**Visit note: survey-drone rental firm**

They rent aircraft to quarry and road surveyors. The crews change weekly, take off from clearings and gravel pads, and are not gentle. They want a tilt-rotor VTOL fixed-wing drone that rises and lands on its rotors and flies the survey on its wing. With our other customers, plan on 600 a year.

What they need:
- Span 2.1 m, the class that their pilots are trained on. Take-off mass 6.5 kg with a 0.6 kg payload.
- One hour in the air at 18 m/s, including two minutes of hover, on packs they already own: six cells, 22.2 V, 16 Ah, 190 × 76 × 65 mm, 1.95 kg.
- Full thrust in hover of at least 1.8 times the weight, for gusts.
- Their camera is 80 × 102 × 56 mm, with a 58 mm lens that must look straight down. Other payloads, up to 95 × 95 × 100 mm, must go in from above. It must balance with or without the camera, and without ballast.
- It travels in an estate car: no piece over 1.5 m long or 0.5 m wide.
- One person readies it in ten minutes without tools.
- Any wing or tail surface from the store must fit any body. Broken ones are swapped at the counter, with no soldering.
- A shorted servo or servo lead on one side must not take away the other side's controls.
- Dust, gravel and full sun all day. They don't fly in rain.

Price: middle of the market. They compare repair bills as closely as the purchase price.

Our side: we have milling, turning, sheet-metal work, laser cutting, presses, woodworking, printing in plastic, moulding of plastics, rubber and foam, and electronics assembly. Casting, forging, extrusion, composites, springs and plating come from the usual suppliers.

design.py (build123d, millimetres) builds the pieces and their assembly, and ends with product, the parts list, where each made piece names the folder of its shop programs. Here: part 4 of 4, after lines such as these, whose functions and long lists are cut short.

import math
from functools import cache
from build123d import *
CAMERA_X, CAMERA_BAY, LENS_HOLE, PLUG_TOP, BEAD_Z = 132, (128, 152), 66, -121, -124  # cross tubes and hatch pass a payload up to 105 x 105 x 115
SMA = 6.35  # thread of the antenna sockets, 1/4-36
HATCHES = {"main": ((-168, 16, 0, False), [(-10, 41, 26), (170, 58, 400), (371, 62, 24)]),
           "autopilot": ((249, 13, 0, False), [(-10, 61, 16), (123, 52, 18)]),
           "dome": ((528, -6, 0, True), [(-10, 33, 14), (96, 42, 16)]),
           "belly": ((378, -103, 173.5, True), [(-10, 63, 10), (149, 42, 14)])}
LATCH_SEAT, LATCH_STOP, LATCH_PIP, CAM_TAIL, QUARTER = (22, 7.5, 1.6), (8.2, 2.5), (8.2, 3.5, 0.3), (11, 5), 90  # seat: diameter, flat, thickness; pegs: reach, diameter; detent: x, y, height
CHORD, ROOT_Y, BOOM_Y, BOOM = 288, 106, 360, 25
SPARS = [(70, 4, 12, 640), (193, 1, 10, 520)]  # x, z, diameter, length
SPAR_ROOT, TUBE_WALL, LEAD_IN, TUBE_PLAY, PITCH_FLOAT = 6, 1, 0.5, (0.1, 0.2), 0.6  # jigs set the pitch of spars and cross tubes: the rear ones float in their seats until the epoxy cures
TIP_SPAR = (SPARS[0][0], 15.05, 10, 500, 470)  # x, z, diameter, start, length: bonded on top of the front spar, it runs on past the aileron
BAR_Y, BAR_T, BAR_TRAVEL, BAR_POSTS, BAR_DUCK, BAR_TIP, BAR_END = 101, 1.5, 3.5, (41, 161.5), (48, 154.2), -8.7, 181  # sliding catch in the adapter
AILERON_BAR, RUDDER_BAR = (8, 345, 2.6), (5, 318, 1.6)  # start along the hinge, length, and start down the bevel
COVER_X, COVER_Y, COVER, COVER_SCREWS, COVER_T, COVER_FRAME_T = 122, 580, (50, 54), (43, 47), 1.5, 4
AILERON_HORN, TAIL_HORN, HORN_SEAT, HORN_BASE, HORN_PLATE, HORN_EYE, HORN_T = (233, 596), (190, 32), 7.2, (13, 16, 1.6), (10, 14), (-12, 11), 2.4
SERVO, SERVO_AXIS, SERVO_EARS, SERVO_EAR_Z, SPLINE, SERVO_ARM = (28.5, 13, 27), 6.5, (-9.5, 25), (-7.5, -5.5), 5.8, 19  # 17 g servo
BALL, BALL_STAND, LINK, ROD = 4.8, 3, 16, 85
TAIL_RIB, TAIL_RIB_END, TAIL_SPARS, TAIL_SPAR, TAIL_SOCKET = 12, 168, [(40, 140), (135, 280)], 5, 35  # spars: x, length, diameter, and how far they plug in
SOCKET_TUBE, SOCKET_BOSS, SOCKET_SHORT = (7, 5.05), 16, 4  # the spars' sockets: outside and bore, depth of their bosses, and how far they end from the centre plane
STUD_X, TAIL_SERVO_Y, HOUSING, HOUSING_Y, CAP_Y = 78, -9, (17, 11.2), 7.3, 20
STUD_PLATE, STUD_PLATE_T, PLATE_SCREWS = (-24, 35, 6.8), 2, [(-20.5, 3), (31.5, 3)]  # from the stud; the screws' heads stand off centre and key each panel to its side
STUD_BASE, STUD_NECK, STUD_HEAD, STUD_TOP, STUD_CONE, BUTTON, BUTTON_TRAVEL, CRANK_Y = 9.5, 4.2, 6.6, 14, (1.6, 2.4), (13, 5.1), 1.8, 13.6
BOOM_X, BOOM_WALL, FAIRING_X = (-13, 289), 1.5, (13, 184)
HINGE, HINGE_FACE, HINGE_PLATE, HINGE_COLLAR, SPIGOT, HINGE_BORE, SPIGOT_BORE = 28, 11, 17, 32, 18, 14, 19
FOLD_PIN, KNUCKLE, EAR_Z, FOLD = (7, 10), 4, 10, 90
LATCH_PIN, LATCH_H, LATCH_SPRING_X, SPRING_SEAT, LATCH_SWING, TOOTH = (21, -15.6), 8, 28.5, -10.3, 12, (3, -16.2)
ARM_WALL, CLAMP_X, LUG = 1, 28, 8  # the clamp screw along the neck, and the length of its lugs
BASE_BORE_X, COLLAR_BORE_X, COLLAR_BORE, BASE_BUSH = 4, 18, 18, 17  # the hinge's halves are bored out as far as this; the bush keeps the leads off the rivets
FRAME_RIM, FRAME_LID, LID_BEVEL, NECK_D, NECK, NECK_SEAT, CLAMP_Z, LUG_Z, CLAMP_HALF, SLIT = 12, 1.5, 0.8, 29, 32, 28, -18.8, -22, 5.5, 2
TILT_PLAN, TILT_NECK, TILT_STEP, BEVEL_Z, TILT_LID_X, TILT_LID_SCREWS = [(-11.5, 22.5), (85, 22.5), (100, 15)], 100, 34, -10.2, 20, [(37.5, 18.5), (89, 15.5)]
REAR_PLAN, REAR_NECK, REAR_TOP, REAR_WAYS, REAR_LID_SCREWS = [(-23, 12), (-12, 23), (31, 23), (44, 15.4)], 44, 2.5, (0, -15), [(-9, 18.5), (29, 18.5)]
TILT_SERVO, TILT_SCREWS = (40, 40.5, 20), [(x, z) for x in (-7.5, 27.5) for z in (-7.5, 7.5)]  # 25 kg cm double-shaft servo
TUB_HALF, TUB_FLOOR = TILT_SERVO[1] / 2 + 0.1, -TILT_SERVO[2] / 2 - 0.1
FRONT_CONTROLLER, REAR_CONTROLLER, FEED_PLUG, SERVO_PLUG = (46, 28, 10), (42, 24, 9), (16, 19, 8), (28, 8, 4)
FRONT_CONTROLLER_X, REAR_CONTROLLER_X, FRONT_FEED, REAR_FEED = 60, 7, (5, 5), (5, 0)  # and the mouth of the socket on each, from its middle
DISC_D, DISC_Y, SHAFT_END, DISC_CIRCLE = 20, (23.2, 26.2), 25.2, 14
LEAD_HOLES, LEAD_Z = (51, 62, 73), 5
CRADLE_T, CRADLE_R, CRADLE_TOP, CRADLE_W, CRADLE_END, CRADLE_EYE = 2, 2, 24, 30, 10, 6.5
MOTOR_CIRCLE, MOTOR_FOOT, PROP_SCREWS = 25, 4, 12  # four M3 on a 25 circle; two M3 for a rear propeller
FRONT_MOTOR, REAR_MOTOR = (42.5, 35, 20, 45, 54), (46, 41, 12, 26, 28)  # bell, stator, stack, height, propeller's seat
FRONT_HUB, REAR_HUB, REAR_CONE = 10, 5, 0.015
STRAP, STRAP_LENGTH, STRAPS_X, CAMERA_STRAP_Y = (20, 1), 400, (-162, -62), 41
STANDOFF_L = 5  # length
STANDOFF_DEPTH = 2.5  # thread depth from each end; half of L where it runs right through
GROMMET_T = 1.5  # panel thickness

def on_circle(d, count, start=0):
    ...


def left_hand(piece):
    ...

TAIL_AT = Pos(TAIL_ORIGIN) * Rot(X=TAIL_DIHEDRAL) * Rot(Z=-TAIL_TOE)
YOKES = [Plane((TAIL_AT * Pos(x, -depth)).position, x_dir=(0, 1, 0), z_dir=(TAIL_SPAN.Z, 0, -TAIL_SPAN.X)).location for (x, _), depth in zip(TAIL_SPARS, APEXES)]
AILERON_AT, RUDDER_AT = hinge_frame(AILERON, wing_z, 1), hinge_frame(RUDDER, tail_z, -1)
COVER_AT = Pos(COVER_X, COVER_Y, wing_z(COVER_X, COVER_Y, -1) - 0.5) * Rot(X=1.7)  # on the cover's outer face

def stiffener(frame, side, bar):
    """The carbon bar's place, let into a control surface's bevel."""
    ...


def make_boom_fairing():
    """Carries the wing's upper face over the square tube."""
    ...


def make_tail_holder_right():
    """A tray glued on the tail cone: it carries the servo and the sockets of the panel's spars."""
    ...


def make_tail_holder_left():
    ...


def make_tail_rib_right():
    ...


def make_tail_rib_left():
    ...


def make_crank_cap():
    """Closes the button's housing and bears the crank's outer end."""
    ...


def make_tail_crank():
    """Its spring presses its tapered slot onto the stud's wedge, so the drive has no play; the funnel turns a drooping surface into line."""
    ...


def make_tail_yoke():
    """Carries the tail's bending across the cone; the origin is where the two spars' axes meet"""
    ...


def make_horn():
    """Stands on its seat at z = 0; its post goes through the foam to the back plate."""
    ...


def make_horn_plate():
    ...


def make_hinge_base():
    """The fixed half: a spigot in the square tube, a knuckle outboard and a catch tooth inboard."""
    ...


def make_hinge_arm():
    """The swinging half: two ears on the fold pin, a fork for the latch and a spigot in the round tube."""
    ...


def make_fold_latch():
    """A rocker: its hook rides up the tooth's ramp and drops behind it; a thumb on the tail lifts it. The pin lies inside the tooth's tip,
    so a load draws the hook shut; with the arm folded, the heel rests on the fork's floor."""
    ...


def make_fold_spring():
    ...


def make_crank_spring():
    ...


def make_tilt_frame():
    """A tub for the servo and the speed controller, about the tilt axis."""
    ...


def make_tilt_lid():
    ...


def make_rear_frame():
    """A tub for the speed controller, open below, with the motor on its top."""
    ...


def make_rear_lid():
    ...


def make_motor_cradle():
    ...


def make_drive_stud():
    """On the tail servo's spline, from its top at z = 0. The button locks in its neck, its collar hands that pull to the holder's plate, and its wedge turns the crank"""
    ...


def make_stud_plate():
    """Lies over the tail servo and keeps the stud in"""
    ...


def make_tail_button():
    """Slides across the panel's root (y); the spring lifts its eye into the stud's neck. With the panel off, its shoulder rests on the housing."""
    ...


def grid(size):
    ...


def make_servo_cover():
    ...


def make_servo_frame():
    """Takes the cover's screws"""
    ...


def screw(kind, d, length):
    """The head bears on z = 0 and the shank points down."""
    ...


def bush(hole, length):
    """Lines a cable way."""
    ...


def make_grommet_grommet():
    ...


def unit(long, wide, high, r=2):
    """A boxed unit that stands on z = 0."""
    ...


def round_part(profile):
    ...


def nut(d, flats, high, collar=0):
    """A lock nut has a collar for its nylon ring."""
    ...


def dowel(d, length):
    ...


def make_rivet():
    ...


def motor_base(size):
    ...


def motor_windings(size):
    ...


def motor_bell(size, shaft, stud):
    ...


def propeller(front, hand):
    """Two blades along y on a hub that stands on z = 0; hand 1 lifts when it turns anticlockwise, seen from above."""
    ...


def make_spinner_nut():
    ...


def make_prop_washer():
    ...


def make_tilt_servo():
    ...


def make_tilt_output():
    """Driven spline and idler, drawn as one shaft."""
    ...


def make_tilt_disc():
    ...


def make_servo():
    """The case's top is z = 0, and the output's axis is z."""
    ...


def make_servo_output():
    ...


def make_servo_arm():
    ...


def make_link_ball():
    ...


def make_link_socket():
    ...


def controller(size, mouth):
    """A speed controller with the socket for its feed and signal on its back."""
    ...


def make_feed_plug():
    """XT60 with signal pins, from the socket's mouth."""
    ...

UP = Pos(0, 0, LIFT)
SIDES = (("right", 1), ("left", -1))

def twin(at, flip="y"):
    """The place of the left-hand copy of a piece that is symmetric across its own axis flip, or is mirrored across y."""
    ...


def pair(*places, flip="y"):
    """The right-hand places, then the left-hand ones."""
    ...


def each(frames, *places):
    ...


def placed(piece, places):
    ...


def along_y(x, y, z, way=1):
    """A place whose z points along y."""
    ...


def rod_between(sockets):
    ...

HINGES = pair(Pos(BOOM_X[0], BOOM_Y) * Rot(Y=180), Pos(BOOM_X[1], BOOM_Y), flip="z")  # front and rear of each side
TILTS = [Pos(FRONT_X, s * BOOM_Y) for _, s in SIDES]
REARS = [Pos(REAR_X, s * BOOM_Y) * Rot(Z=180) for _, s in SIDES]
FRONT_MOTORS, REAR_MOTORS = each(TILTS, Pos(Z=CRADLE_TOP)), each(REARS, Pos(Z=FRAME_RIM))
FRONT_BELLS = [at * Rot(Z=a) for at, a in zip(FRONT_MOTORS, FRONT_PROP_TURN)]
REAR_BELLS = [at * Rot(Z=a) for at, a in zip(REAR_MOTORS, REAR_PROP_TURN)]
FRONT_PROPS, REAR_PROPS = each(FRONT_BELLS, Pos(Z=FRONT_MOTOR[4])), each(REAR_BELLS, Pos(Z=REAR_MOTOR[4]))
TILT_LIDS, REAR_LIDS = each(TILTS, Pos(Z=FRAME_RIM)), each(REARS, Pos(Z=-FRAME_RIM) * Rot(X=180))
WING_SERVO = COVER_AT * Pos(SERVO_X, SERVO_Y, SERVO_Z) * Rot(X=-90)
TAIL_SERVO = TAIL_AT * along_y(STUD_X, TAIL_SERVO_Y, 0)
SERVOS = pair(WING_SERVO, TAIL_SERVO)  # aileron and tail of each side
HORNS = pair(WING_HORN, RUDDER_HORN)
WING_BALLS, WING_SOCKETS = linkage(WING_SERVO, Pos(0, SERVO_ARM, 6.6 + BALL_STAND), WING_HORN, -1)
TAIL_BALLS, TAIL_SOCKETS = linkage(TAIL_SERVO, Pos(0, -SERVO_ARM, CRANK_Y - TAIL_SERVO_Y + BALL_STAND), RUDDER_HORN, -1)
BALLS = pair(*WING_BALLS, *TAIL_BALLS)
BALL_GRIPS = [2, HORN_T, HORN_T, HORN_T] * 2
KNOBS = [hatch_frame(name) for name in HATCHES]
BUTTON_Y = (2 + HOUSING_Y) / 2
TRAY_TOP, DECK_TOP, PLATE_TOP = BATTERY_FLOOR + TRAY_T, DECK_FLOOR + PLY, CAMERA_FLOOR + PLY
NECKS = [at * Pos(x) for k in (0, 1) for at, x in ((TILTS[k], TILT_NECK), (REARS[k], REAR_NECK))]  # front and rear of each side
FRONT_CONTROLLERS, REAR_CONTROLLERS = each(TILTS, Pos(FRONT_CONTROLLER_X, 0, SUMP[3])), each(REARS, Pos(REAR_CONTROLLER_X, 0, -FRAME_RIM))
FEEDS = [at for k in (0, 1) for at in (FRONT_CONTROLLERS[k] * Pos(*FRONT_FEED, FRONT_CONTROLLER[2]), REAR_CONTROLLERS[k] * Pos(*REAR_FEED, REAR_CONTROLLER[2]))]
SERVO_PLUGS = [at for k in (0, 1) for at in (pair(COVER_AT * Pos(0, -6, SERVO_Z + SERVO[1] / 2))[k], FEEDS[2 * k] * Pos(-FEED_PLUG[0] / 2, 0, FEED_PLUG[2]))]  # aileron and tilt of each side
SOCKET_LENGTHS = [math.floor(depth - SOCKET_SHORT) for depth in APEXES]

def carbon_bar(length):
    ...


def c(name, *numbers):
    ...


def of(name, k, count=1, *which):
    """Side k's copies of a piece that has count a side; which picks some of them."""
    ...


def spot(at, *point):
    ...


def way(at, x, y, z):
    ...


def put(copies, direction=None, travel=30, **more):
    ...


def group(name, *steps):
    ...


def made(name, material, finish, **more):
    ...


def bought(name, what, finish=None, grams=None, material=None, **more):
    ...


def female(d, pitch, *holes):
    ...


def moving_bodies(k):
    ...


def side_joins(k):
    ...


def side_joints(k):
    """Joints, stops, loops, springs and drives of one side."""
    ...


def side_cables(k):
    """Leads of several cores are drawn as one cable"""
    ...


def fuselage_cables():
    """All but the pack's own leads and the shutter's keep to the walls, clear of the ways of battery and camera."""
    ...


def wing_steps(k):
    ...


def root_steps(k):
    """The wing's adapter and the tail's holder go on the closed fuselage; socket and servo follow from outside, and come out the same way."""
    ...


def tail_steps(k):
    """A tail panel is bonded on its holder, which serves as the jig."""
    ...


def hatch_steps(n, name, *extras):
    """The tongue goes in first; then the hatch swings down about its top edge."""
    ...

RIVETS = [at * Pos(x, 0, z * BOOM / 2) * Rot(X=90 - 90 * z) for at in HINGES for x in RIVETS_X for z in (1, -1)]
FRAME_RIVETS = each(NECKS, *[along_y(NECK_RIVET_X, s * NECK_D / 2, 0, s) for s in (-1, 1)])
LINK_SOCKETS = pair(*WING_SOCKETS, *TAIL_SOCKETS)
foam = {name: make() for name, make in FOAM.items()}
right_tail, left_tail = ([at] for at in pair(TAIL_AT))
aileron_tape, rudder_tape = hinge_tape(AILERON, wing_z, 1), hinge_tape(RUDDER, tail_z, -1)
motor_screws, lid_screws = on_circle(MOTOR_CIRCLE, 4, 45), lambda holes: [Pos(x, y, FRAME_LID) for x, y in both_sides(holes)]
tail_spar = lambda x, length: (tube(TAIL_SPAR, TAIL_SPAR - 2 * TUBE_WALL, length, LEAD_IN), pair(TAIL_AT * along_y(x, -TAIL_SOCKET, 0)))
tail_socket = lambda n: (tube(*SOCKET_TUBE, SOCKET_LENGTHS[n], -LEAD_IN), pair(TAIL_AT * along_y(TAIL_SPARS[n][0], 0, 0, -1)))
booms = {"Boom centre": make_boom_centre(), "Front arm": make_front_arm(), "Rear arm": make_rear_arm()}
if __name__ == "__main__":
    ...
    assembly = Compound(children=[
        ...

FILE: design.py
        *placed(carbon_bar(AILERON_BAR[1]), pair(stiffener(AILERON_AT, 1, AILERON_BAR))),  # Aileron bar
        *placed(make_servo_frame(), pair(COVER_AT * Pos(Z=COVER_T + COVER_FRAME_T / 2), flip="z")),  # Servo frame
        *placed(make_servo_cover(), pair(COVER_AT * Pos(Z=COVER_T / 2), flip="z")),  # Servo cover
        *placed(screw("pan", 2, 6), pair(*[COVER_AT * Pos(x, y) * Rot(X=180) for x, y in grid(COVER_SCREWS)])),  # Cover screw
        *placed(make_servo(), SERVOS),  # Servo
        *placed(make_servo_output(), [*SERVOS[:2], SERVOS[2] * Rot(Z=180), SERVOS[3]]),  # Servo output
        *placed(make_servo_arm(), [SERVOS[0], SERVOS[2] * Rot(Z=180)]),  # Servo arm
        *placed(screw("pan", 2, 5), pair(WING_SERVO * Pos(Z=6.6))),  # Arm screw
        *placed(make_horn(), HORNS),  # Horn
        *placed(make_horn_plate(), each(HORNS, Pos(Z=-HORN_SEAT) * Rot(X=180))),  # Horn plate
        *placed(screw("pan", 2.2, 6.5), each(HORNS, Pos(Z=-HORN_SEAT - HORN_BASE[2]) * Rot(X=180))),  # Horn screw
        *placed(make_link_ball(), BALLS),  # Link ball
        *placed(make_link_socket(), LINK_SOCKETS),  # Link socket
        *placed(screw("cap", 2, 12), each(BALLS, Pos(Z=BALL_STAND))),  # Link screw
        *placed(nut(2, 4, 1.6, 0.6), [at * Pos(Z=-BALL_STAND - grip) * Rot(X=180) for at, grip in zip(BALLS, BALL_GRIPS)]),  # Link nut
        *placed(nut(2, 4, 1.6), each(LINK_SOCKETS, Pos(LINK) * Rot(Y=90))),  # Rod nut
        *placed(round_part([(0, -ROD), (1, -ROD), (1, 0), (0, 0)]), pair(rod_between(WING_SOCKETS), rod_between(TAIL_SOCKETS))),  # Push rod
        *placed(booms["Boom centre"], pair(Pos(Y=BOOM_Y))),  # Boom centre
        *placed(make_boom_fairing(), pair(Pos(Y=BOOM_Y))),  # Boom fairing
        *placed(unit(*SERVO_PLUG, 0.6), SERVO_PLUGS),  # Servo plug
        *placed(make_hinge_base(), HINGES),  # Hinge base
        *placed(make_hinge_arm(), HINGES),  # Hinge arm
        *placed(make_fold_latch(), HINGES),  # Fold latch
        *placed(make_fold_spring(), each(HINGES, along_y(LATCH_SPRING_X, SPRING_SEAT, 0, -1))),  # Fold spring
        *placed(dowel(3, HINGE), each(HINGES, Pos(*FOLD_PIN, -HINGE / 2))),  # Fold pin
        *placed(bush(HINGE_BORE, BASE_BUSH), each(HINGES, Pos(HINGE_FACE - BASE_BUSH) * Rot(Y=90))),  # Base bush
        *placed(bush(HINGE_BORE, COLLAR_BORE_X - HINGE_FACE), each(HINGES, Pos(HINGE_FACE) * Rot(Y=90))),  # Arm bush
        *placed(bush(18, 9), each(NECKS, Pos(-5) * Rot(Y=90))),  # Neck bush
        *placed(make_grommet_grommet(), each(TILTS, *[along_y(x, -TUB_HALF - GROMMET_T, LEAD_Z, -1) for x in LEAD_HOLES])),  # Grommet
        *placed(dowel(2.5, 14), each(HINGES, Pos(*LATCH_PIN, -7))),  # Latch pin
        *placed(make_rivet(), RIVETS),  # Rivet
        *placed(make_rivet(), FRAME_RIVETS),  # Frame rivet
        *placed(booms["Front arm"], each(HINGES[::2], Pos(HINGE_COLLAR))),  # Front arm
        *placed(booms["Rear arm"], each(HINGES[1::2], Pos(HINGE_COLLAR))),  # Rear arm
        *placed(make_tilt_frame(), TILTS),  # Tilt frame
        *placed(make_tilt_lid(), TILT_LIDS),  # Tilt lid
        *placed(screw("flat", 2, 5), each(TILT_LIDS, *lid_screws(TILT_LID_SCREWS))),  # Tilt lid screw
        *placed(screw("cap", 2.5, 12), each(TILTS, along_y(TILT_NECK + CLAMP_X, -CLAMP_HALF, CLAMP_Z, -1))),  # Front clamp screw
        *placed(make_tilt_servo(), TILTS),  # Tilt servo
        *placed(make_tilt_output(), TILTS),  # Tilt output
        *placed(make_tilt_disc(), each(TILTS, *[along_y(0, s * DISC_Y[0], 0, s) for s in (-1, 1)])),  # Tilt disc
        *placed(screw("button", 3, 6), each(TILTS, *[along_y(0, s * DISC_Y[1], 0, s) for s in (-1, 1)])),  # Spline screw
        *placed(screw("flat", 2, 8), each(TILTS, *[along_y(x, s * TILT_PLAN[0][1], z, s) for s in (-1, 1) for x, z in TILT_SCREWS])),  # Case screw
        *placed(controller(FRONT_CONTROLLER, FRONT_FEED), FRONT_CONTROLLERS),  # Front controller
        *placed(make_feed_plug(), FEEDS),  # Feed plug
        *placed(make_motor_cradle(), TILTS),  # Motor cradle
        *placed(screw("button", 2.5, 5), each(TILTS, *[along_y(x, s * (DISC_Y[1] + 0.02 + CRADLE_T), z, s) for s in (-1, 1) for x, z in on_circle(DISC_CIRCLE, 4, 45)])),  # Disc screw
        *placed(motor_base(FRONT_MOTOR), FRONT_MOTORS),  # Front motor base
        *placed(motor_windings(FRONT_MOTOR), FRONT_MOTORS),  # Front motor windings
        *placed(motor_bell(FRONT_MOTOR, 6, 22), FRONT_BELLS),  # Front motor bell
        *placed(screw("button", 3, 6), each(FRONT_MOTORS, *[Pos(x, y, -CRADLE_T) * Rot(X=180) for x, y in motor_screws])),  # Front motor screw
        UP * FRONT_PROPS[0] * propeller(True, 1),  # Front propeller right-1
        UP * FRONT_PROPS[1] * propeller(True, -1),  # Front propeller left-1
        *placed(make_spinner_nut(), each(FRONT_PROPS, Pos(Z=FRONT_HUB))),  # Spinner nut
        *placed(make_rear_frame(), REARS),  # Rear frame
        *placed(make_rear_lid(), REAR_LIDS),  # Rear lid
        *placed(screw("flat", 2, 5), each(REAR_LIDS, *lid_screws(REAR_LID_SCREWS))),  # Rear lid screw
        *placed(screw("cap", 2.5, 12), each(REARS, along_y(REAR_NECK + CLAMP_X, -CLAMP_HALF, CLAMP_Z, -1))),  # Rear clamp screw
        *placed(controller(REAR_CONTROLLER, REAR_FEED), REAR_CONTROLLERS),  # Rear controller
        *placed(motor_base(REAR_MOTOR), REAR_MOTORS),  # Rear motor base
        *placed(motor_windings(REAR_MOTOR), REAR_MOTORS),  # Rear motor windings
        *placed(motor_bell(REAR_MOTOR, 4, 6), REAR_BELLS),  # Rear motor bell
        *placed(screw("button", 3, 6), each(REAR_MOTORS, *[Pos(x, y, -REAR_TOP) * Rot(X=180) for x, y in motor_screws])),  # Rear motor screw
        UP * REAR_PROPS[0] * propeller(False, -1),  # Rear propeller right-1
        UP * REAR_PROPS[1] * propeller(False, 1),  # Rear propeller left-1
        *placed(make_prop_washer(), each(REAR_PROPS, Pos(Z=REAR_HUB + 0.75))),  # Propeller washer
        *placed(screw("button", 3, 10), each(REAR_PROPS, *[Pos(s * PROP_SCREWS / 2, 0, REAR_HUB + 1.5) for s in (-1, 1)])),  # Propeller screw
        *placed(make_tail_holder_right(), right_tail),  # Tail holder right
        *placed(make_tail_holder_left(), left_tail),  # Tail holder left
        *placed(screw("pan", 2.2, 6.5), pair(*[TAIL_SERVO * Pos(x, 0, SERVO_EAR_Z[1]) for x in SERVO_EARS])),  # Servo screw
        *placed(make_drive_stud(), pair(TAIL_SERVO)),  # Drive stud
        *placed(make_stud_plate(), pair(TAIL_AT * Pos(STUD_X, -STUD_PLATE_T / 2) * Rot(X=90), flip="z")),  # Stud plate
        *placed(screw("pan", 2.2, 6.5), pair(*[TAIL_AT * along_y(STUD_X + x, 0, z) for x, z in PLATE_SCREWS])),  # Plate screw
        *placed(make_tail_yoke(), YOKES),  # Tail yoke
        *placed(*tail_socket(0)),  # Front tail socket
        *placed(*tail_socket(1)),  # Rear tail socket
        *placed(make_tail_rib_right(), right_tail),  # Tail rib right
        *placed(make_tail_rib_left(), left_tail),  # Tail rib left
        *placed(make_tail_button(), pair(TAIL_AT * Pos(STUD_X, BUTTON_Y) * Rot(X=90), flip="z")),  # Tail button
        *placed(make_tail_crank(), [TAIL_AT * Pos(STUD_X), twin(TAIL_AT * Pos(STUD_X)) * Rot(Z=180)]),  # Tail crank
        *placed(make_crank_spring(), pair(TAIL_AT * along_y(STUD_X, CRANK_Y, 0))),  # Crank spring
        *placed(make_crank_cap(), [TAIL_AT * Pos(STUD_X), twin(TAIL_AT * Pos(STUD_X)) * Rot(Z=180)]),  # Crank cap
        *placed(*tail_spar(*TAIL_SPARS[0])),  # Front tail spar
        *placed(*tail_spar(*TAIL_SPARS[1])),  # Rear tail spar
        *placed(foam["Tail panel right"], right_tail),  # Tail panel right
        *placed(foam["Tail panel left"], left_tail),  # Tail panel left
        *placed(foam["Ruddervator right"], right_tail),  # Ruddervator right
        *placed(foam["Ruddervator left"], left_tail),  # Ruddervator left
        *placed(rudder_tape, right_tail),  # Ruddervator tape right
        *placed(left_hand(rudder_tape), left_tail),  # Ruddervator tape left
        *placed(carbon_bar(RUDDER_BAR[1]), pair(TAIL_AT * stiffener(RUDDER_AT, -1, RUDDER_BAR))),  # Ruddervator bar
    ])

    GREY, BLACK, ANODISED, CARBON = "#b6b6b6 plastic", "#26262a plastic", "black anodised", "#1c1c1e plastic"
    ALUMINIUM, CARBON_DENSITY = "aluminium 6061-T6", 0.00155
    FRONT_DRIVE, REAR_DRIVE = "brushless outrunner motor 3520, 500 KV, 25.2 V 55 A", "brushless outrunner motor 4112, 450 KV, 25.2 V 35 A"
    BIG_SERVO, SMALL_SERVO = "hobby servo RDS3225, double shaft, 25 kg cm, 6 V 2.4 A", "hobby servo ES3054, 17 g, metal gears, 0.3 N m, 6 V 1 A"
    carbon = lambda name, outside, inside, length: bought(name, f"carbon fibre tube {outside} x {inside} x {length}", CARBON, round(math.pi / 4 * (outside ** 2 - inside ** 2) * length * CARBON_DENSITY, 1), "carbon fibre")
    motor_holes = female(3, 0.5, *[((x, y, 0), (x, y, MOTOR_FOOT)) for x, y in motor_screws])
    handed = lambda name: (f"{name} right", f"{name} left")
    pieces = [
        *[made(name, "foam", "#2c2c2c plastic" if "pad" in name else GREY) for name in foam],
        *[made(name, "PC-ABS", BLACK) for name in (*handed("Wing adapter"), *handed("Root rib"), *handed("Tail holder"), *handed("Tail rib"), "Crank cap", "Catch button", "Latch seat")],
        *[made(name, "ASA", BLACK) for name in ("Boom fairing", "Dome base", "Dome cap")],
        *[made(name, "PA6-GF30", BLACK) for name in ("Horn", "Tail crank", "Tail yoke", "Latch knob", "Horn plate")],
        *[made(name, ALUMINIUM, ANODISED) for name in ("Hinge base", "Hinge arm", "Tilt frame", "Tilt lid", "Rear frame", "Rear lid")], made("Fold latch", "aluminium 7075-T6", ANODISED),
        *[made(name, ALUMINIUM, "aluminium") for name in ("Wing hook", "Tail button")],
        *[made(name, "aluminium 7075-T6", "aluminium") for name in ("Wing catch", "Stud plate")],
        *[bought(name, f"woven carbon fibre tube {size} x {booms[name].bounding_box().size.X:.0f}, cut and drilled", CARBON, round(booms[name].volume * CARBON_DENSITY, 1), "carbon fibre")
          for name, size in zip(booms, (f"square {BOOM} x {BOOM - 2 * BOOM_WALL:g}", *[f"{BOOM} x {BOOM - 2 * ARM_WALL}"] * 2))],
        *[made(name, "plywood", "birch") for name in ("Camera plate", "Avionics deck")],
        *[made(name, "stainless steel 304", "stainless steel") for name in ("Catch spring", "Crank spring", "Fold spring")],
        made("Motor cradle", "aluminium 5052-H32", ANODISED), made("Drive stud", "stainless steel 303", "stainless steel"), made("Servo cover", "ABS", BLACK), made("Servo frame", "ABS", BLACK),
        made("Latch cam", "acetal (POM)", BLACK), made("Battery tray", "PC", BLACK), made("Power board", "FR4", "green plastic"), made("Signal guard", "FR4", "green plastic"),
        *[bought(name, size, "blackened steel") for size, names in {
            "TAPPING 2.9x9.5": ("Latch screw",), "TAPPING 2.2x6.5": ("Post screw", "Horn screw", "Servo screw", "Plate screw"), "TAPPING 2.9x6.5": ("Plug screw",),
            "ISO7380 M2.5x5": ("Disc screw",), "ISO7380 M2.5x6": ("Hook screw",), "ISO10642 M3x14": ("Board screw",), "ISO7380 M3x6": ("Front motor screw", "Rear motor screw", "Spline screw"), "ISO7380 M3x10": ("Propeller screw", "Socket screw"), "ISO7045 M2x5": ("Arm screw",),
            "ISO7045 M2x6": ("Cover screw",),
            "ISO10642 M2x5": ("Tilt lid screw", "Rear lid screw"), "ISO10642 M2x8": ("Case screw",), "ISO4762 M2.5x12": ("Front clamp screw", "Rear clamp screw")}.items() for name in names],
        bought("Link screw", "ISO4762 M2x12", "stainless steel"), bought("Link nut", "ISO10511 M2", "stainless steel"), bought("Rod nut", "ISO4032 M2", "stainless steel"),
        bought("Board nut", "ISO10511 M3"), bought("Socket nut", "ISO10511 M3"), bought("Push rod", f"ROD M2x{ROD}", "stainless steel"),
        bought("Post washer", "ISO7089 M2.5"), bought("Fold pin", f"hardened dowel pin 3 m6 x {HINGE}, steel, ISO 8734", "steel", 1.5, "hardened steel"),
        bought("Latch pin", "hardened dowel pin 2.5 m6 x 14, steel, ISO 8734", "steel", 0.5, "hardened steel"),
        *[bought(name, "blind rivet 3 x 6, dome, aluminium, grip 1.5 to 3.5", ANODISED, 0.3, "aluminium AlMg3.5", set=True) for name in ("Rivet", "Frame rivet")],
        bought("Latch washer", "large washer 3.2 x 9 x 0.8, steel, ISO 7093", "blackened steel", 0.35, "steel"),
        *[bought(f"{name} bush", f"nylon tube {d} x {d - 1}, cable bush", BLACK, 0.2, "PA6") for name, d in (("Base", HINGE_BORE), ("Arm", HINGE_BORE), ("Neck", 18))],
        bought("Grommet", "rubber grommet for a 6 mm hole, 6 x 4, 1.5 mm panel", "black rubber", 0.22, "rubber", flexible=True),
        bought("Board spacer", "hexagon standoff M3 x 5, female-female, 5.5 across flats, brass", "brass", 0.88, "brass", threads=female(3, 0.5, *[((0, 0, z), (0, 0, STANDOFF_DEPTH)) for z in (0, STANDOFF_L)])),
        bought("Link ball", "ball link M2, ball 4.8", "brass", 0.4, "brass"),
        bought("Link socket", "ball link M2, ball 4.8", BLACK, 0.3, "PA6", threads=female(2, 0.4, ((LINK, 0, 0), (7, 0, 0)))),
        *[carbon(f"{end} spar", d, d - 2 * TUBE_WALL, length) for end, (_, _, d, *_, length) in zip(("Front", "Rear", "Tip"), (*SPARS, TIP_SPAR))],
        *[carbon(f"{end} cross tube", d + 2 * TUBE_WALL, d + play, 2 * ROOT_Y - 4) for end, (_, _, d, _), play in zip(("Front", "Rear"), SPARS, TUBE_PLAY)],
        *[carbon(f"{end} tail socket", *SOCKET_TUBE, length) for end, length in zip(("Front", "Rear"), SOCKET_LENGTHS)],
        *[carbon(f"{end} tail spar", TAIL_SPAR, TAIL_SPAR - 2 * TUBE_WALL, length) for end, (_, length) in zip(("Front", "Rear"), TAIL_SPARS)],
        *[bought(f"{name} bar", f"carbon fibre flat bar 4 x 0.8 x {length}", CARBON, 1.7, "carbon fibre") for name, (_, length, _) in (("Aileron", AILERON_BAR), ("Ruddervator", RUDDER_BAR))],
        *[bought(name, "self-adhesive hinge tape 25 x 0.12, two strips", GREY, 2, "PET", flexible=True) for name in (*handed("Aileron tape"), *handed("Ruddervator tape"))],
        bought("Servo", SMALL_SERVO, BLACK, 15.5, "PA6-GF30"), bought("Servo arm", SMALL_SERVO, "white plastic", 0.5, "acetal (POM)"),
        bought("Servo output", SMALL_SERVO, "brass", 1, "brass", threads=female(2, 0.4, ((0, 0, 5.5), (0, 0, 0)))),
        bought("Tilt servo", BIG_SERVO, BLACK, 57, "PA6-GF30", threads=female(2, 0.4, *[((x, s * TILT_SERVO[1] / 2, z), (x, s * (TILT_SERVO[1] / 2 - 8), z)) for x, z in TILT_SCREWS for s in (-1, 1)])),
        bought("Tilt output", BIG_SERVO, "steel", 8, "steel", threads=female(3, 0.5, *[((0, s * SHAFT_END, 0), (0, s * (SHAFT_END - 7), 0)) for s in (-1, 1)])),
        bought("Tilt disc", "round horn, 25-tooth spline, four M2.5 on 14", ANODISED, 2.2, "aluminium", threads=female(2.5, 0.45, *[((x, y, DISC_Y[1] - DISC_Y[0]), (x, y, 0)) for x, y in on_circle(DISC_CIRCLE, 4, 45)])),
        bought("Front motor base", FRONT_DRIVE, ANODISED, 32, "aluminium 7075", threads=motor_holes), bought("Front motor windings", FRONT_DRIVE, "copper", 98, "copper on silicon steel"),
        bought("Front motor bell", FRONT_DRIVE, ANODISED, 82, "aluminium and steel", threads=[{"male": True, "d": 6, "pitch": 1, "from": [0, 0, FRONT_MOTOR[4] + 22], "to": [0, 0, FRONT_MOTOR[4] + 6]}]),
        bought("Rear motor base", REAR_DRIVE, ANODISED, 20, "aluminium 7075", threads=motor_holes), bought("Rear motor windings", REAR_DRIVE, "copper", 72, "copper on silicon steel"),
        bought("Rear motor bell", REAR_DRIVE, ANODISED, 56, "aluminium and steel", threads=female(3, 0.5, *[((s * PROP_SCREWS / 2, 0, REAR_MOTOR[4]), (s * PROP_SCREWS / 2, 0, REAR_MOTOR[4] - 4.5)) for s in (-1, 1)])),
        *[bought(name, f"propeller 14 x 8.5 inch, {turn}", "#a6a6a6 plastic", 36, "PA6-GF30") for name, turn in zip(handed("Front propeller"), ("anticlockwise", "clockwise"))],
        *[bought(name, f"propeller 15 x 5.5 inch, {turn}", CARBON, 22, "carbon fibre") for name, turn in zip(handed("Rear propeller"), ("clockwise", "anticlockwise"))],
        bought("Spinner nut", "spinner lock nut M6 with nylon insert", ANODISED, 6, "aluminium", threads=female(6, 1, ((0, 0, 0), (0, 0, 14)))),
        bought("Propeller washer", "propeller clamp washer 20, holes 12", ANODISED, 1.2, "aluminium"),
        bought("Front controller", "brushless speed controller 25.2 V 60 A, XT60 socket", "blue plastic", 42, "FR4"), bought("Rear controller", "brushless speed controller 25.2 V 40 A, XT60 socket", "blue plastic", 28, "FR4"),

        bought("Feed plug", "XT60 connector with signal pins, female, 60 A", "yellow plastic", 4, "PA6"), bought("Servo plug", "servo connector, three pins, plug and socket mated, 3 A", BLACK, 1.2, "PA6"),
        *[bought(f"Wing {half}", f"D-sub 13W6 {half} connector, six contacts of 40 A and seven of 7.5 A", "zinc steel", 20, "steel") for half in ("plug", "socket")],
        *[bought(f"Battery {half}", f"QS8 anti-spark connector, {sex}, 110 A lasting, 300 A peak", BLACK, 16, "PA6") for half, sex in (("socket", "male"), ("plug", "female"))],
        bought("Battery mat", "self-adhesive non-slip pad 25 x 70 x 5", "black rubber", 1, "foam"),
        bought("Battery", "lithium polymer battery pack 6S 22.2 V 16 Ah 15 C with balance lead", "#30343c plastic", 1950, "lithium polymer cells"),
        *[bought(name, f"hook-and-loop strap {STRAP[0]} x {STRAP_LENGTH}", "black fabric", 8, "fabric", flexible=True) for name in ("Battery strap", "Camera strap")],
        bought("Camera", "survey camera, full frame, with 35 mm lens and its own cell", BLACK, 600, "magnesium"),
        bought("Autopilot", "Pixhawk autopilot 5 V 2 W", BLACK, 38, "ABS"), bought("Damping pad", "self-adhesive damping pad 66 x 40 x 4", "black rubber", 2, "foam"),
        bought("Satellite receiver", "GNSS receiver module with compass 5 V 0.3 W", "#c9b48a plastic", 22, "FR4"), bought("Survey receiver", "RTK receiver module 5 V 0.7 W", "aluminium", 24, "aluminium"),
        bought("Radio receiver", "SBUS radio receiver 5 V 0.3 W", BLACK, 9, "ABS"), bought("Telemetry radio", "telemetry radio module 5 V 2 W", "aluminium", 26, "aluminium"),
        bought("Airspeed sensor", "airspeed sensor MS4525 5 V", BLACK, 5, "FR4"), bought("Range finder", "laser range sensor 18 x 28, 5 V 0.4 W", BLACK, 8, "ABS"),
        bought("Arming button", "arming push button 8 mm, 5 V", BLACK, 2, "ABS"), bought("Pitot tube", "pitot tube 4 x 255", "#505050 paint", 8, "aluminium"),
        bought("Antenna socket", "SMA bulkhead socket, long", "brass", 5, "brass", threads=[{"male": True, "d": SMA, "pitch": 0.706, "from": [0, 0, 7], "to": [0, 0, 0]}]),
        *[bought(name, what, BLACK, grams, "ABS", threads=female(SMA, 0.706, ((0, 0, 0), (0, 0, 7.5))))
          for name, what, grams in (("Whip antenna", "whip antenna 915 MHz, SMA", 20), ("Stub antenna", "helical GNSS antenna, SMA", 18))]]
    both = [side_joints(k) for k in (0, 1)]
    gathered = lambda word: both[0][word] + both[1][word]
    above, below, from_right = (0, 0, 1), (0, 0, -1), (0, 1, 0)
    rotors = lambda front, rear: {f"{side} {end} rotor": turn for side, _ in SIDES for end, turn in (("front", front), ("rear", rear))}
    tilted = lambda right, left: {"right tilt": right, "left tilt": left}
    steered = lambda roll, pitch: {"right aileron servo": roll, "left aileron servo": -roll, "right tail servo": pitch, "left tail servo": pitch}

    product = {
        "name": "Freeman 2100 tilt-rotor VTOL survey aircraft",
        "yearly": 600,
        "pieces": {name: entry for piece in pieces for name, entry in piece.items()},
        "bodies": {"frame": ["Fuselage right-1", "Fuselage left-1"], "lens plug": c("Lens plug"), **moving_bodies(0), **moving_bodies(1),
                   **{f"{name} hatch latch": c("Latch knob", n) + c("Latch cam", n) + c("Latch washer", n) + c("Latch screw", n) for n, name in enumerate(HATCHES, 1)}},
        # Glue is foam cement on foam and epoxy on tubes; pads, tapes and small units stick by their own film
        "joins": side_joins(0) + side_joins(1) + [[f"{a}-1", f"{b}-1", "glue"] for a, b in (
            ("Fuselage right", "Fuselage left"), ("Dome base", "Dome hatch"), ("Dome cap", "Dome base"), ("Satellite receiver", "Dome base"), ("Range finder", "Belly hatch"),
            ("Arming button", "Fuselage left"), ("Telemetry radio", "Fuselage left"), ("Airspeed sensor", "Fuselage right"), ("Damping pad", "Avionics deck"), ("Autopilot", "Damping pad"), ("Signal guard", "Autopilot"),
            ("Survey receiver", "Avionics deck"), ("Radio receiver", "Avionics deck"))]
        + [["Battery plug-1", "Battery socket-1", "press"]]  # held by its sprung contacts, and pulled by hand
        + [[f"Latch seat-{n}", f"{name.title()} hatch-1", "glue"] for n, name in enumerate(HATCHES, 1)]
        + [two for mat in c("Battery mat", 1, 2) for two in ([mat, "Battery tray-1", "glue"], ["Battery-1", mat, "rests"])]
        + [[band, f"{name}-1", "tie"] for name in ("Battery", "Camera") for band in c(f"{name} strap", 1, 2)],  # drawn tight and closed by hook and loop
        "joints": gathered("joints") + [{"name": f"{name} hatch latch", "type": "hinge", "on": "frame", "moves": f"{name} hatch latch", "at": spot(at), "axis": way(at, 0, 0, 1),
                                         "range": [0, QUARTER], "holds_by": c("Latch knob", n) + c(f"{name.title()} hatch")} for n, (name, at) in enumerate(zip(HATCHES, KNOBS), 1)]
        + [{"name": "lens plug", "type": "slide", "on": "frame", "moves": "lens plug", "at": spot(Pos(CAMERA_X, 0, BEAD_Z)), "axis": [0, 0, -1], "range": [0, 8], "loose": True}],  # its bead snaps free, and it comes right out when the aircraft is lifted
        "stops": gathered("stops") + [{"joint": f"{name} hatch latch", "at": end, "between": c("Latch cam", n) + c("Latch seat", n)} for n, name in enumerate(HATCHES, 1) for end in (0, QUARTER)],
        "loops": gathered("loops"), "springs": gathered("springs"), "drives": gathered("drives"),
        # From there each controller has its own fuse and its own pair of leads, without a splice: in front (32 A, 55 A peak) 60 A, 12 AWG and two 40 A contacts a pole;
        # behind (22 A, 35 A peak) 40 A, 14 AWG and one contact a pole. Each feeds its motor by three leads, without encoder or brake.
        # Behind a 3 A fuse each, a 6 V 5 A regulator for each side feeds that side's tilt, aileron and tail servos (4.4 A stalled); their outputs never meet,
        # and the autopilot's servo rail carries only signals and ground. A 5 V one feeds the autopilot's POWER socket, and through it the radios and sensors.
        # Autopilot outputs: 1, 3 ailerons; 2, 4 tails; 5, 6 tilt servos; 9 to 12 controllers; 13 shutter. Each signal passes the guard: 1 kilohm in series, and a 3.6 V clamp diode on the autopilot's side.
        # A wing's seven small pins take 6 V and the servos' own return from the board in 20 AWG, and from the servo rail that wing's four signals and their ground.
        # Inputs: satellite receiver and compass, RTK receiver, airspeed sensor, range finder, radio receiver, telemetry, battery volts and amps.
        # The arming button stops the pulses to the controllers; the QS8 cuts all power. The autopilot lands when the pack runs low.
        "cables": fuselage_cables() + side_cables(0) + side_cables(1),
        "order": [
            put(c("Fuselage left")), put(c("Arming button"), (0, -1, 0)),
            group("tray", put(c("Battery tray")), put(c("Battery mat", 1, 2) + c("Battery socket"), above), put(c("Socket screw", 1, 2), above), put(c("Socket nut", 1, 2), below),
                  put(c("Battery strap", 1, 2), in_place="threaded")), put(["@tray"], from_right, 90),
            group("deck", put(c("Avionics deck")), put(c("Board screw", 1, 2, 3, 4), below), put(c("Board spacer", 1, 2, 3, 4), above), put(c("Power board"), above), put(c("Board nut", 1, 2, 3, 4), above), put(c("Damping pad"), above),
                  put(c("Autopilot") + c("Survey receiver") + c("Radio receiver"), above), put(c("Signal guard"), (-1, 0, 0), 12)), put(["@deck"], from_right, 80),
            put(c("Camera plate") + c("Pitot tube") + c("Antenna socket", 1, 2) + c("Tail yoke", 1, 2) + c("Fin"), from_right, 90), put(c("Fuselage right"), from_right, 100),
            put(c("Front cross tube") + c("Rear cross tube"), from_right, 220), *root_steps(0), *root_steps(1), put(c("Front pad") + c("Rear pad") + c("Lens plug"), below, 60),
            *tail_steps(0), *tail_steps(1),
            *[step for k, (side, s) in enumerate(SIDES) for step in (wing_steps(k), put([f"@{side} wing"], (0, s, 0), 110, aside={copy: [BAR_TRAVEL, 0, 0] for copy in of("Wing catch", k) + of("Catch button", k)}))],
            put(c("Telemetry radio") + c("Airspeed sensor"), path=[[120, 0, 0], [0, 0, 120]]),
            put(c("Camera"), above, 170), put(c("Camera strap", 1, 2), in_place="tied"), put(c("Battery"), path=[[86, 0, 0], [0, 0, 120]]),
            put(c("Battery plug"), path=[[0, 20, 0], [0, 0, 130]]),
            *hatch_steps(1, "main"), *hatch_steps(2, "autopilot"),
            *hatch_steps(3, "dome", put(c("Dome base"), above), put(c("Satellite receiver"), above), put(c("Dome cap"), above)), *hatch_steps(4, "belly", put(c("Range finder"), way(KNOBS[3], 0, 0, 1), 40)),
            put(c("Whip antenna") + c("Stub antenna"), above),
            put([f"{end} propeller {side}-1" for end in ("Front", "Rear") for side, _ in SIDES], above), put(c("Spinner nut", 1, 2) + c("Propeller washer", 1, 2), above), put(c("Propeller screw", 1, 2, 3, 4), above)],
        "show": [{"move": rotors(900, 900), "seconds": 1.2, "steady": True},  # hover
                 {"move": {**rotors(1440, 1440), **tilted(10, -10)}, "seconds": 0.7, "steady": True},  # yaw
                 {"move": {**rotors(2700, 2250), **tilted(-90, -90)}, "seconds": 1.6, "steady": True},  # transition
                 {"move": {**rotors(3420, 2250), **steered(25, 20)}, "seconds": 0.8, "steady": True},  # cruise, rear rotors stopped
                 {"move": {**rotors(4320, 2250), **steered(-25, -25)}, "seconds": 1, "steady": True},
                 {"move": {**rotors(5400, 3240), **steered(0, 0), **tilted(0, 0)}, "seconds": 1.3, "steady": True}],  # back to hover
        "tools": [{"on": "Camera plate-1", "at": spot(Pos(CAMERA_X, 0, PLATE_TOP)), "payload_kg": 0.6}],
        "balances": True,
        "spec": {"grams": 6500, "size": [None, 2100, None], "volts": 22.2,
                 "loads": [{"on": f"{frame}-{n}", "newtons": newtons, "way": [0, 0, 1]} for frame, newtons in (("Motor cradle", 45), ("Rear frame", 33)) for n in (1, 2)]}}
